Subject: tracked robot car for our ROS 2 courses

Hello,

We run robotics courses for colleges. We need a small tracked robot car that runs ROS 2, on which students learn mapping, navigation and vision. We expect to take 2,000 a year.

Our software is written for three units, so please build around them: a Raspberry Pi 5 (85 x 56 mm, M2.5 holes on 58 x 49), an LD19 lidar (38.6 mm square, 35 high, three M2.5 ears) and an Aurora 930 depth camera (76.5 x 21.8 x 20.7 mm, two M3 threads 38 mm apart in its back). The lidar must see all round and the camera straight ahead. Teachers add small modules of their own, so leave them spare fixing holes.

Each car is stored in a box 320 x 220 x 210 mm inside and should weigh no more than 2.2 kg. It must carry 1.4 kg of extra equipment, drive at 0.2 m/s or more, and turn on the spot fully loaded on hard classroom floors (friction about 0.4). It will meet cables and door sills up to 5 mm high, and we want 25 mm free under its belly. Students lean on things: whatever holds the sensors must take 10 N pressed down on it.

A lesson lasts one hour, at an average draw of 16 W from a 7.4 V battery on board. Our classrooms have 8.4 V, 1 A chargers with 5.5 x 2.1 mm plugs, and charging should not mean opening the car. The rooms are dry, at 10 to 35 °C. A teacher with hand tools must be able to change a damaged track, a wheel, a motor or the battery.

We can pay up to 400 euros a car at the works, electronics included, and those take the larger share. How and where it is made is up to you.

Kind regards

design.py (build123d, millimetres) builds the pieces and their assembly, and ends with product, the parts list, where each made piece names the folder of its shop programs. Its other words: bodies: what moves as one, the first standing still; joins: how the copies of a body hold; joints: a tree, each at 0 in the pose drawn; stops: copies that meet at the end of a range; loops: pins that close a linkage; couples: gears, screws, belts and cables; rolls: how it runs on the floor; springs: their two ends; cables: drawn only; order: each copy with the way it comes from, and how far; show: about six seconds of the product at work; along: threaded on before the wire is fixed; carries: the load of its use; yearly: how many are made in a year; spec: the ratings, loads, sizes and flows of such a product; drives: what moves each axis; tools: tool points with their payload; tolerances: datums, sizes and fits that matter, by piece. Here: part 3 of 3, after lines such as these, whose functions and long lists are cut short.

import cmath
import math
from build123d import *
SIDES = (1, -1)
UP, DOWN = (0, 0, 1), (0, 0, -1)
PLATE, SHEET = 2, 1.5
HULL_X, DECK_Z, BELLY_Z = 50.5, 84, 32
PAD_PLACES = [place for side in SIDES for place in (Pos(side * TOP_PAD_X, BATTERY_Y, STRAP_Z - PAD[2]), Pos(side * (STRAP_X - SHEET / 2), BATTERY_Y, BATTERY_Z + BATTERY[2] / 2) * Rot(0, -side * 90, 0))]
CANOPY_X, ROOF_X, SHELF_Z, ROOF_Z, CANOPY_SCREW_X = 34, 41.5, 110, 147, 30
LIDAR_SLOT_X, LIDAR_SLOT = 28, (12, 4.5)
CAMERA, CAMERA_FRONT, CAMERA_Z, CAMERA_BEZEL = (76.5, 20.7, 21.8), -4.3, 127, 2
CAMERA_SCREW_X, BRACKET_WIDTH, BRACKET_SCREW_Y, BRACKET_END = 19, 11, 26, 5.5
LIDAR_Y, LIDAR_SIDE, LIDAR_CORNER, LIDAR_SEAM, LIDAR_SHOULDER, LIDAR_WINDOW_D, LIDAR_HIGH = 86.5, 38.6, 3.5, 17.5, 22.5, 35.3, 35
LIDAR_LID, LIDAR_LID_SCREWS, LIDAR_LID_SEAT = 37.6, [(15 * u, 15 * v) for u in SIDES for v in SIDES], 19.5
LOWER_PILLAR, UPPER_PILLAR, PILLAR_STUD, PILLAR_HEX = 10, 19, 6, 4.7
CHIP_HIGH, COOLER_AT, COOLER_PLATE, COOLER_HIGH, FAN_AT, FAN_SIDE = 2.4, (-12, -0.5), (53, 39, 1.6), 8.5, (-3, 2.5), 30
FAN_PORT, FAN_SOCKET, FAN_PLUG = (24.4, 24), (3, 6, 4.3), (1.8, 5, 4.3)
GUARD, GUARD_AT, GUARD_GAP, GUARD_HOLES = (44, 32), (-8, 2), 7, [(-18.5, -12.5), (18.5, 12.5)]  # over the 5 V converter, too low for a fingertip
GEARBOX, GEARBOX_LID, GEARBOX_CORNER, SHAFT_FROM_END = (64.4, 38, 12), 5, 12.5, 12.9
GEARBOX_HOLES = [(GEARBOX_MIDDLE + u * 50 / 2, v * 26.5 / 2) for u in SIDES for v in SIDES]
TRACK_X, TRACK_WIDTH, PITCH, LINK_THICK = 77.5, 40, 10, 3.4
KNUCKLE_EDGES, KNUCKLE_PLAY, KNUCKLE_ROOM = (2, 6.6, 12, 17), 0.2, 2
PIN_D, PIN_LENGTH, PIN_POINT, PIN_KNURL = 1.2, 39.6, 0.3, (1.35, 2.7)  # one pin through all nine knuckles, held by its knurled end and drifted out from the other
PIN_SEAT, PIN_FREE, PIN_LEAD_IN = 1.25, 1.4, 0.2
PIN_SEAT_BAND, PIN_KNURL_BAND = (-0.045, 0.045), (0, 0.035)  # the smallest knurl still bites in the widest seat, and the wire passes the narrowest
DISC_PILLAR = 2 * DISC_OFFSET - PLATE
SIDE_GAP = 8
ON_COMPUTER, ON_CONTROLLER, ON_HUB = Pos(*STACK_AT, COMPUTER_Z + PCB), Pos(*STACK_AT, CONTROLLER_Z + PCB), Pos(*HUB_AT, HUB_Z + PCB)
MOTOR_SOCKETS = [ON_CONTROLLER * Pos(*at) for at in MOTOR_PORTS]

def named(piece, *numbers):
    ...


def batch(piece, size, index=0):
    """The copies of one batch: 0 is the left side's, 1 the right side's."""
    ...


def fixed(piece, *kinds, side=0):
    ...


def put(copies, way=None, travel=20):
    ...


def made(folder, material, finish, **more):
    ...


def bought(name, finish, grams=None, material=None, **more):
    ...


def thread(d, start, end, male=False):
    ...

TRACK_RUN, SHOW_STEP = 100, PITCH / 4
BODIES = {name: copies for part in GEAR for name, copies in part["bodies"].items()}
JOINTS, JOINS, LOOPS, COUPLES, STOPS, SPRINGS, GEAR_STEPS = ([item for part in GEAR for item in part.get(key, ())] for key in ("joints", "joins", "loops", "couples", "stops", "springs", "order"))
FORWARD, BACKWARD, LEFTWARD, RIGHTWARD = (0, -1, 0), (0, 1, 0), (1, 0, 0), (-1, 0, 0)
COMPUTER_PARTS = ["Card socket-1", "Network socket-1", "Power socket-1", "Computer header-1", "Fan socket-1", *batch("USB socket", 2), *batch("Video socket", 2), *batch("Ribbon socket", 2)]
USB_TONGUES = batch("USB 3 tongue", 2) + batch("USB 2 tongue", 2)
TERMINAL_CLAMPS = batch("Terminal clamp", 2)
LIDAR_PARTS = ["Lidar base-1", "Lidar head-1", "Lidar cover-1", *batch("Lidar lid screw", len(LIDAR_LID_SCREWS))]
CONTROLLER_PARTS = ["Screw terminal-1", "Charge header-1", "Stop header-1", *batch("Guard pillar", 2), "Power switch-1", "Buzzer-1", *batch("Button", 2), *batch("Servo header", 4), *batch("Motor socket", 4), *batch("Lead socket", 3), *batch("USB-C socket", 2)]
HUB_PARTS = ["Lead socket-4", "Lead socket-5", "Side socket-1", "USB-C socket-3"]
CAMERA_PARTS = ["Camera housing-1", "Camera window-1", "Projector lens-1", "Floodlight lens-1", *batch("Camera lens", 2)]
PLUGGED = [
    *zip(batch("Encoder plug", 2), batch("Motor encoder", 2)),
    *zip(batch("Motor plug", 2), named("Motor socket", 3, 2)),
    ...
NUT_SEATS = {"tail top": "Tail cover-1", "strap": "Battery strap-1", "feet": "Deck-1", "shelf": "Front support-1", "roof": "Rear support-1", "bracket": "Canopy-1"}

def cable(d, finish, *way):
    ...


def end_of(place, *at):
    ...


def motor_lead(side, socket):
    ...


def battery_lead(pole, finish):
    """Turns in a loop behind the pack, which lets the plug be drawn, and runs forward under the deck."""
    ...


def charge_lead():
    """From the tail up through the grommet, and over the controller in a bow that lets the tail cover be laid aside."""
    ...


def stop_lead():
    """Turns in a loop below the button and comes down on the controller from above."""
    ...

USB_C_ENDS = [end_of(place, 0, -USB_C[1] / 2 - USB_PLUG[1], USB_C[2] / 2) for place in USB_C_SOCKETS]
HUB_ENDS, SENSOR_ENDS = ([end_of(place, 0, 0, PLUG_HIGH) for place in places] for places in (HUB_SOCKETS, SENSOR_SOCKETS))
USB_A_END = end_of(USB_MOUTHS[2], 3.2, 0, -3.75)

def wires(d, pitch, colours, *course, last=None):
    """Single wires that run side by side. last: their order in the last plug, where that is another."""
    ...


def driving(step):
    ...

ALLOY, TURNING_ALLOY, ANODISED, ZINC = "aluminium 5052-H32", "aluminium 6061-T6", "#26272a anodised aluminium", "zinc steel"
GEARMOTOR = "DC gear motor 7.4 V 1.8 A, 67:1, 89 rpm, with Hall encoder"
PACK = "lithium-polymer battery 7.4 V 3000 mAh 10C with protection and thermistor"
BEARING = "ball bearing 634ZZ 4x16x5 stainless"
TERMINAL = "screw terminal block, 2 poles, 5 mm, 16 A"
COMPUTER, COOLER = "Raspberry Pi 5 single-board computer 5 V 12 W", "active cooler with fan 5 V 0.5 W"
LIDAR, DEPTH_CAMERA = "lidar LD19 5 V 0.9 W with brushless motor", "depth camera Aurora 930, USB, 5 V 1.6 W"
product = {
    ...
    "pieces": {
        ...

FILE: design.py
        "Converter guard": made("converter_guard", "FR4", "black plastic"),
        "Gearmotor": bought(GEARMOTOR, "zinc", 134, "zinc", threads=[thread(3, (*at, -GEARBOX_LID), (*at, -GEARBOX[2])) for at in GEARBOX_HOLES]),
        "Motor encoder": bought(GEARMOTOR, "black plastic", 10, "ABS"),
        "Motor shaft": bought(GEARMOTOR, "steel", 6, "steel C45"),
        "Bearing outer ring": bought(BEARING, "stainless steel", 3.8, "stainless steel 420"),
        "Bearing inner ring": bought(BEARING, "stainless steel", 1.3, "stainless steel 420"),
        "Bearing shim": bought("shim ring DIN 988 4x8x1", "steel", material="steel DC01"),
        "Battery": bought(PACK, "#2a4f9a plastic", 159),
        "Battery socket": bought(PACK, "yellow plastic", 1, "PA6"),
        "Battery plug": bought("connector plug XT30, 2 ways, 15 A", "yellow plastic", 1, "PA6"),
        "Lead grommet": bought("oblong grommet 36x10 for 2 mm sheet", "black rubber", material="rubber"),
        "Edge trim": bought("self-adhesive edge trim for 2 mm sheet, 32 long", "black rubber", material="rubber"),
        "Charging socket": bought("JACK 5.5x2.1", "black plastic"),
        "Stop button": bought("latching push button M12x1, 16 mm head, normally closed contact 2 A", "#c3221f plastic", 6, threads=[thread(12, (0, 0, 0), (0, 0, -10), True)]),
        "Stop nut": bought("panel nut M12x1", ZINC, material="brass C360", threads=[thread(12, (0, 0, 0), (0, 0, 2))]),
        "Socket nut": bought("panel nut M8x1", ZINC, material="brass C360", threads=[thread(8, (0, 0, 0), (0, 0, 2))]),
        "Computer": bought(COMPUTER, "#2f7d3b plastic", 27, "FR4"),
        "Card socket": bought(COMPUTER, "stainless steel", 0.3),
        "Memory card": bought("microSD card 64 GB", "black plastic", 0.25),
        "Network socket": bought(COMPUTER, "stainless steel", 5),
        "USB socket": bought(COMPUTER, "stainless steel", 4),
        "USB 3 tongue": bought(COMPUTER, "#2a63d4 plastic", 0.3),
        "USB 2 tongue": bought(COMPUTER, "black plastic", 0.3),
        "Power socket": bought(COMPUTER, "stainless steel", 0.7),
        "Video socket": bought(COMPUTER, "stainless steel", 0.5),
        "Ribbon socket": bought(COMPUTER, "white plastic", 0.3),
        "Computer header": bought(COMPUTER, "black plastic", 3),
        "Fan socket": bought(COMPUTER, "white plastic", 0.2),
        "Cooler": bought(COOLER, ANODISED, 15, "aluminium 6063-T6"),
        "Cooler fan": bought(COOLER, "black plastic", 7),
        "Push pin": bought(COOLER, "black plastic", material="PA6"),
        "Lidar base": bought(LIDAR, "#242426 plastic", 26, "PC", threads=[thread(2, (*at, LIDAR_SEAM), (*at, LIDAR_SEAM - 6)) for at in LIDAR_LID_SCREWS]),
        "Lidar cover": bought(LIDAR, "#161618 plastic", 5, "PC"),
        "Lidar lid screw": bought(LIDAR, "blackened steel", 0.25, threads=[thread(2, (0, 0, 0), (0, 0, -6), True)]),
        "Lidar head": bought(LIDAR, "#161618 plastic", 13, "PC"),
        "Camera housing": bought(DEPTH_CAMERA, "aluminium", 46, "aluminium 6063-T6", threads=[thread(3, (side * CAMERA_SCREW_X, CAMERA[1], 0), (side * CAMERA_SCREW_X, CAMERA[1] - 6, 0)) for side in SIDES]),
        "Camera window": bought(DEPTH_CAMERA, "#2b2b2e plastic", 3, "glass"),
        **{name: bought(DEPTH_CAMERA, "#55585e plastic", material="glass") for name in ("Projector lens", "Floodlight lens", "Camera lens")},
        "Screw terminal": bought(TERMINAL, "#2b8fe0 plastic", 1.4),
        "Terminal clamp": bought(TERMINAL, ZINC, 0.3),
        "Power switch": bought("slide switch 30 V 10 A", "stainless steel", 3),
        "Buzzer": bought("magnetic buzzer 3.3 V 30 mA", "black plastic", 0.8),
        "Button": bought("tactile switch 6x6", "white plastic", 0.3),
        "Servo header": bought("pin header 1x3, 2.54 mm", "#8a8a8a plastic", 0.2),
        "Motor socket": bought("connector header JST PH, 6 ways, 2 A", "white plastic", 0.5, "PA6"),
        "Lead socket": bought("connector header JST PH, 4 ways, 2 A", "white plastic", 0.4, "PA6"),
        "Charge header": bought("connector header JST PH, 2 ways, 2 A", "white plastic", 0.2, "PA6"),
        "Stop header": bought("connector header JST PH, 3 ways, 2 A", "white plastic", 0.3, "PA6"),
        "Side socket": bought("connector header JST PH, 4 ways, side entry, 2 A", "white plastic", 0.4, "PA6"),
        "USB-C socket": bought("USB-C receptacle 5 A", "stainless steel", 0.7),
        "Encoder plug": bought("connector plug JST XH, 6 ways, 3 A", "white plastic", 0.6, "PA6"),
        "Motor plug": bought("connector plug JST PH, 6 ways, 2 A", "white plastic", 0.4, "PA6"),
        "Hub plug": bought("connector plug JST PH, 4 ways, 2 A", "white plastic", 0.3, "PA6"),
        "Charge plug": bought("connector plug JST PH, 2 ways, 2 A", "white plastic", 0.2, "PA6"),
        "Stop plug": bought("connector plug JST PH, 3 ways, 2 A", "white plastic", 0.2, "PA6"),
        "Sensor plug": bought("connector plug JST ZH, 4 ways, 1 A", "black plastic", 0.2, "PA6"),
        "Fan plug": bought("connector plug JST SH, 4 ways, 1 A", "white plastic", 0.1, "PA6"),
        "USB-C plug": bought("USB-C cable plug 5 A", "black plastic", 2),
        "USB-A plug": bought("USB-A cable plug, right-angled", "black plastic", 3),
        "Lower pillar": bought("hexagon pillar M2.5x10, tapped through", "black paint", material="brass C360", threads=[thread(2.5, (0, 0, 0), (0, 0, LOWER_PILLAR))]),
        "Upper pillar": bought("hexagon pillar M2.5x19+6", "black paint", material="brass C360", threads=[thread(2.5, (0, 0, 0), (0, 0, -PILLAR_STUD), True), thread(2.5, (0, 0, UPPER_PILLAR), (0, 0, UPPER_PILLAR - PILLAR_STUD))]),
        "Sprocket pillar": bought("hexagon pillar M3x17, tapped through", "brass", material="brass C360", threads=[thread(3, (0, 0, 0), (0, 0, DISC_PILLAR))]),
        "Hub spacer": bought("spacer sleeve 2.2x4x3", "black plastic", material="PA6"),
        "Guard pillar": bought("surface-mount spacer M2.5x7, tapped through", ZINC, material="steel C45", threads=[thread(2.5, (0, 0, 0), (0, 0, GUARD_GAP))]),

        "Side pillar": bought("self-clinching standoff M3x10 with 5.4 body, tapped through", ZINC, material="steel C45", threads=[thread(3, (0, 0, 0), (0, 0, PLATE + SIDE_GAP))]),
        "Clinch nut": bought("CLINCH M3", ZINC),
        "Clinch stud": bought("STUD M2.5x6", ZINC),
        "Lidar nut": bought("CLINCH M2.5", ZINC),
        "Plate screw": bought("ISO7380 M3x6", "blackened steel"),
        "Camera screw": bought("ISO7380 M3x6", "blackened steel"),
        "Motor screw": bought("ISO7045 M3x12", ZINC),
        "Sprocket screw": bought("ISO7045 M3x8", ZINC),
        "Side screw": bought("ISO7045 M3x8", ZINC),
        "Anchor screw": bought("ISO7045 M3x10", "blackened steel"),
        "Board screw": bought("ISO7045 M2.5x6", ZINC),
        "Guard screw": bought("ISO7045 M2.5x6", ZINC),
        "Lidar screw": bought("ISO7045 M2.5x6", ZINC),
        "Hub screw": bought("ISO7045 M2x8", "blackened steel"),
        "Pivot bolt": bought("ISO7380 M4x20", ZINC),
        "Wheel bolt": bought("ISO7380 M4x30", ZINC),
        "Roller bolt": bought("ISO7380 M4x35", ZINC),
        "Idler bolt": bought("ISO7380 M4x35", ZINC),
        "Set screw": bought("ISO4026 M3x4", "blackened steel"),
        "Anchor washer": bought("ISO7089 M3", ZINC),
        "Axle washer": bought("ISO7089 M4", ZINC),
        "Anchor nut": bought("ISO10511 M3", ZINC),
        "Pivot nut": bought("ISO10511 M4", ZINC),
        "Axle nut": bought("ISO10511 M4", ZINC),
    },
    "bodies": {"hull": ["Belly plate-1"], **BODIES, "lidar head": ["Lidar head-1"]},
    # Each steel screw that has no nylon-insert nut goes in with thread locker, which is not listed as a join
    "joins": [
        *JOINS,
        *[[nut, seat, "press"] for kind, seat in NUT_SEATS.items() for nut in fixed("Clinch nut", kind)],
        *[[stud, "Deck-1", "press"] for stud in batch("Clinch stud", 4)],
        *[[nut, "Canopy-1", "press"] for nut in batch("Lidar nut", 3)],
        *[[part, "Computer-1", "solder"] for part in COMPUTER_PARTS],
        *[[tongue, f"USB socket-{k // 2 + 1}", "press"] for k, tongue in enumerate(USB_TONGUES)],
        *[[part, "Controller board-1", "solder"] for part in CONTROLLER_PARTS],
        *[[part, "Hub board-1", "solder"] for part in HUB_PARTS],
        *[[plug, socket, "press"] for plug, socket in PLUGGED],  # held by their sprung contacts and pulled out by hand
        ["Battery mat-1", "Belly plate-1", "glue"],
        *[[pad, "Battery strap-1", "glue"] for pad in batch("Battery pad", len(PAD_PLACES))],
        ["Lead grommet-1", "Deck-1", "snap"],
        ["Edge trim-1", "Deck-1", "glue"],
        *[[pin, "Computer-1", "snap"] for pin in batch("Push pin", 2)],
    ],
    "joints": [*JOINTS, {"name": "lidar", "type": "hinge", "on": "hull", "moves": "lidar head", "at": (0, LIDAR_Y, ROOF_Z + LIDAR_SEAM), "axis": UP}],
    "loops": LOOPS,
    "couples": COUPLES,
    "stops": STOPS,
    "springs": SPRINGS,
    # The 67:1 gearmotor is rated 0.147 N m at 0.53 A and gives 0.59 at the bridges' 1.8 A limit; spinning on the spot with the payload takes 0.12.
    "drives": [
        *[{"joint": f"{hand} drive", "by": [f"Gearmotor-{n}", f"Motor shaft-{n}"], "rated": 0.147, "peak": 0.59, "speed": 534} for n, hand in ((1, "left"), (2, "right"))],
        {"joint": "lidar", "by": ["Lidar base-1", "Lidar head-1"], "rated": 0.002, "peak": 0.005, "speed": 3600},  # torques are estimates
    ],
    "rolls": {"along": FORWARD, "wheels": []},  # it runs on its tracks, so no wheel touches the floor
    "tools": [{"on": "Deck-1", "at": (0, LIDAR_Y, DECK_Z), "payload_kg": 1.4}],
    "carries": [{"on": ["Deck-1"], "newtons": 14}],
    # Rails: the battery gives 7.4 V, 8 A at most, through its XT30 plug, two 18 AWG leads, the terminal, the fuse and the main switch, which cuts everything.
    # 7.4 V feeds four DRV8870 bridges (1.8 A each, two in use); each gearmotor and its 3.3 V Hall encoder hang on one six-wire lead.
    # 5 V, 5 A comes from the controller's converter and reaches the computer by the USB-C lead; the fan's four wires plug into the computer.
    # 3.3 V, 0.3 A comes from the controller's regulator, for its microcontroller, inertial sensor, buzzer and the encoders.
    # The computer's USB ports, set to 1.6 A, give 5 V to the hub and its 1.1 A fuse; it feeds and reads the camera (0.32 A) and the lidar (0.18 A, 0.3 starting),
    # and carries the controller's serial link. There is no brake.
    # The bridges' 7.4 V passes a transistor that conducts only while the stop button's contact is closed, so the button or a broken lead stops the motors.
    # The button's header has three ways, two in use, so that the charging plug doesn't fit it.
    # The hub's three like sockets all have 5 V on pin 1 and ground on pin 4; the lidar's lead has its data (yellow) on pin 2 and its speed input (white) on pin 3.
    # The tail's socket takes the 8.4 V, 1 A charger. Its lead plugs into the controller and reaches the battery through a 2 A fuse, a cut-off that opens above 8.7 V, a blocking diode and the main fuse,
    # so the socket is dead without the charger.
    "cables": [
        motor_lead(1, MOTOR_SOCKETS[2]),
        motor_lead(-1, MOTOR_SOCKETS[1]),
        battery_lead(-1, "red rubber"),
        battery_lead(1, "black rubber"),
        charge_lead(),
        stop_lead(),
        cable(3, "black rubber", (USB_C_ENDS[1], FORWARD), ((-20.5, 66, 107.5), (-0.7, 0, -0.7)), (USB_C_ENDS[0], BACKWARD)),
        cable(2, "black rubber", (USB_C_ENDS[2], FORWARD), ((0, 71, 111), (-0.5, 0.2, -0.8)), (HUB_ENDS[0], DOWN)),
        cable(2, "black rubber", (SENSOR_ENDS[0], BACKWARD), ((3, 50, 128), (0.1, 1, -0.2)), (HUB_ENDS[1], DOWN)),
        *wires(1, 1.5, ("yellow", "white", "black", "red"), (SENSOR_ENDS[1], RIGHTWARD), ((-LIDAR_SLOT_X, LIDAR_Y, ROOF_Z), DOWN), ((-37, 74, 106), DOWN), (HUB_ENDS[2], LEFTWARD), last=("black", "white", "yellow", "red")),
        *wires(0.7, 1, ("red", "blue", "black", "yellow"), (end_of(ON_COMPUTER, FAN_AT[0] + FAN_SIDE / 2, 12, 11), LEFTWARD), (end_of(ON_COMPUTER, *FAN_PORT, 1 + FAN_PLUG[2]), DOWN)),
        cable(2.5, "black rubber", (USB_C_ENDS[3], LEFTWARD), ((USB_A_END[0], 89, DECK_Z + 2), BACKWARD), ((USB_A_END[0], USB_A_END[1] - 10, DECK_Z + 2), BACKWARD), (USB_A_END, UP)),
    ],
    "order": [
        put("Belly plate-1"),
        *GEAR_STEPS,
        # In service the battery is unplugged through the tail and comes down on the belly plate
        put("Battery mat-1", UP, 60),
        put(["Battery-1", "Battery socket-1"], UP, 60),
        {"group": "strap", "steps": [put("Battery strap-1"), put(fixed("Clinch nut", "strap"), UP, 25), put(named("Battery pad", 1, 3), DOWN, 25), put(named("Battery pad", 2, 4), DOWN, 25)]},
        put("@strap", UP, 60),
        put(fixed("Plate screw", "strap"), DOWN),
        {"group": "deck", "steps": [put("Deck-1"), put(fixed("Clinch nut", "feet") + batch("Clinch stud", 4), DOWN, 10), put("Lead grommet-1", UP, 10), put("Edge trim-1", UP, 10)]},
        {"put": ["@deck"], "path": [(0, -14, 0), (0, 0, 60)]},
        put(fixed("Plate screw", "deck"), UP),
        put(fixed("Plate screw", "nose"), DOWN),
        {"group": "tail", "steps": [put("Tail cover-1"), put(fixed("Clinch nut", "tail top"), DOWN, 10), put("Charging socket-1", BACKWARD), put("Socket nut-1", FORWARD)]},  # its lead is soldered on the bench
        put(batch("Hub spacer", 2), UP),
        {"group": "hub", "steps": [put("Hub board-1"), put(HUB_PARTS, UP)]},
        put("@hub", UP),
        put(batch("Hub screw", 2), UP),
        put(batch("Lower pillar", 4), UP),
        {"group": "computer", "steps": [put(["Computer-1", *COMPUTER_PARTS, *USB_TONGUES]), put(["Cooler-1", "Cooler fan-1", *batch("Push pin", 2)], UP), put("Fan plug-1", UP), put("Memory card-1", RIGHTWARD)]},
        put("@computer", UP),
        put(batch("Upper pillar", 4), UP, 25),
        {"group": "controller", "steps": [put("Controller board-1"), put(CONTROLLER_PARTS + TERMINAL_CLAMPS, UP), put("Converter guard-1", UP), put(batch("Guard screw", 2), UP)]},
        put("@controller", UP),
        put(batch("Board screw", 4), UP),
        put([*batch("Motor plug", 2), *batch("Hub plug", 2), "Charge plug-1"], UP, 12),
        put("Hub plug-3", RIGHTWARD),
        put(batch("USB-C plug", 3), FORWARD),
        put(["USB-C plug-4", "USB-A plug-1"], LEFTWARD),
        {"group": "front support", "steps": [put("Front support-1"), put(fixed("Clinch nut", "shelf"), DOWN, 10)]},
        {"group": "rear support", "steps": [put("Rear support-1"), put(fixed("Clinch nut", "roof"), DOWN, 10)]},
        put("@front support", UP, 40),
        put("@rear support", BACKWARD, 40),
        put(fixed("Plate screw", "feet"), UP),
        {"group": "canopy", "steps": [put("Canopy-1"), put(fixed("Clinch nut", "bracket") + batch("Lidar nut", 3), DOWN, 10), put("Stop button-1", UP, 25), put("Stop nut-1", DOWN, 25), put(LIDAR_PARTS, UP), put(batch("Lidar screw", 3), UP, 40), put("Sensor plug-2", RIGHTWARD)]},
        put("@canopy", UP, 50),
        put(fixed("Plate screw", "shelf", "roof"), UP),
        put("Stop plug-1", UP, 12),  # by hand, through the canopy's open side
        {"group": "camera", "steps": [put(CAMERA_PARTS), put(batch("Camera bracket", 2), BACKWARD), put(batch("Camera screw", 2), BACKWARD), put("Sensor plug-1", BACKWARD)]},
        put("@camera", UP, 40),
        put(fixed("Plate screw", "bracket"), UP, 40),
        # All wiring is done dead: the battery is plugged in last, through the open tail
        put("Battery plug-1", BACKWARD, 40),
        put("@tail", BACKWARD, 60),
        put(fixed("Plate screw", "tail top"), UP),
        put(fixed("Plate screw", "tail low"), DOWN),
    ],
    "show": [driving(step) for step in range(1, round(2 * TRACK_RUN / SHOW_STEP) + 1)],
    "tolerances": {
        "Track link": {"features": [{"at": (side * (TRACK_WIDTH / 2 + KNUCKLE_EDGES[-1]) / 2, PITCH, 0), "d": PIN_SEAT, "size": PIN_SEAT_BAND} for side in SIDES]},
        "Track pin": {"features": [{"at": (PIN_KNURL[0] / 2, 0, PIN_LENGTH - PIN_KNURL[1] / 2), "size": PIN_KNURL_BAND}]},
    },
    "spec": {"size": [195, 278, 182], "grams": 2000, "volts": 7.4, "watts": 16, "run_hours": 1},
}
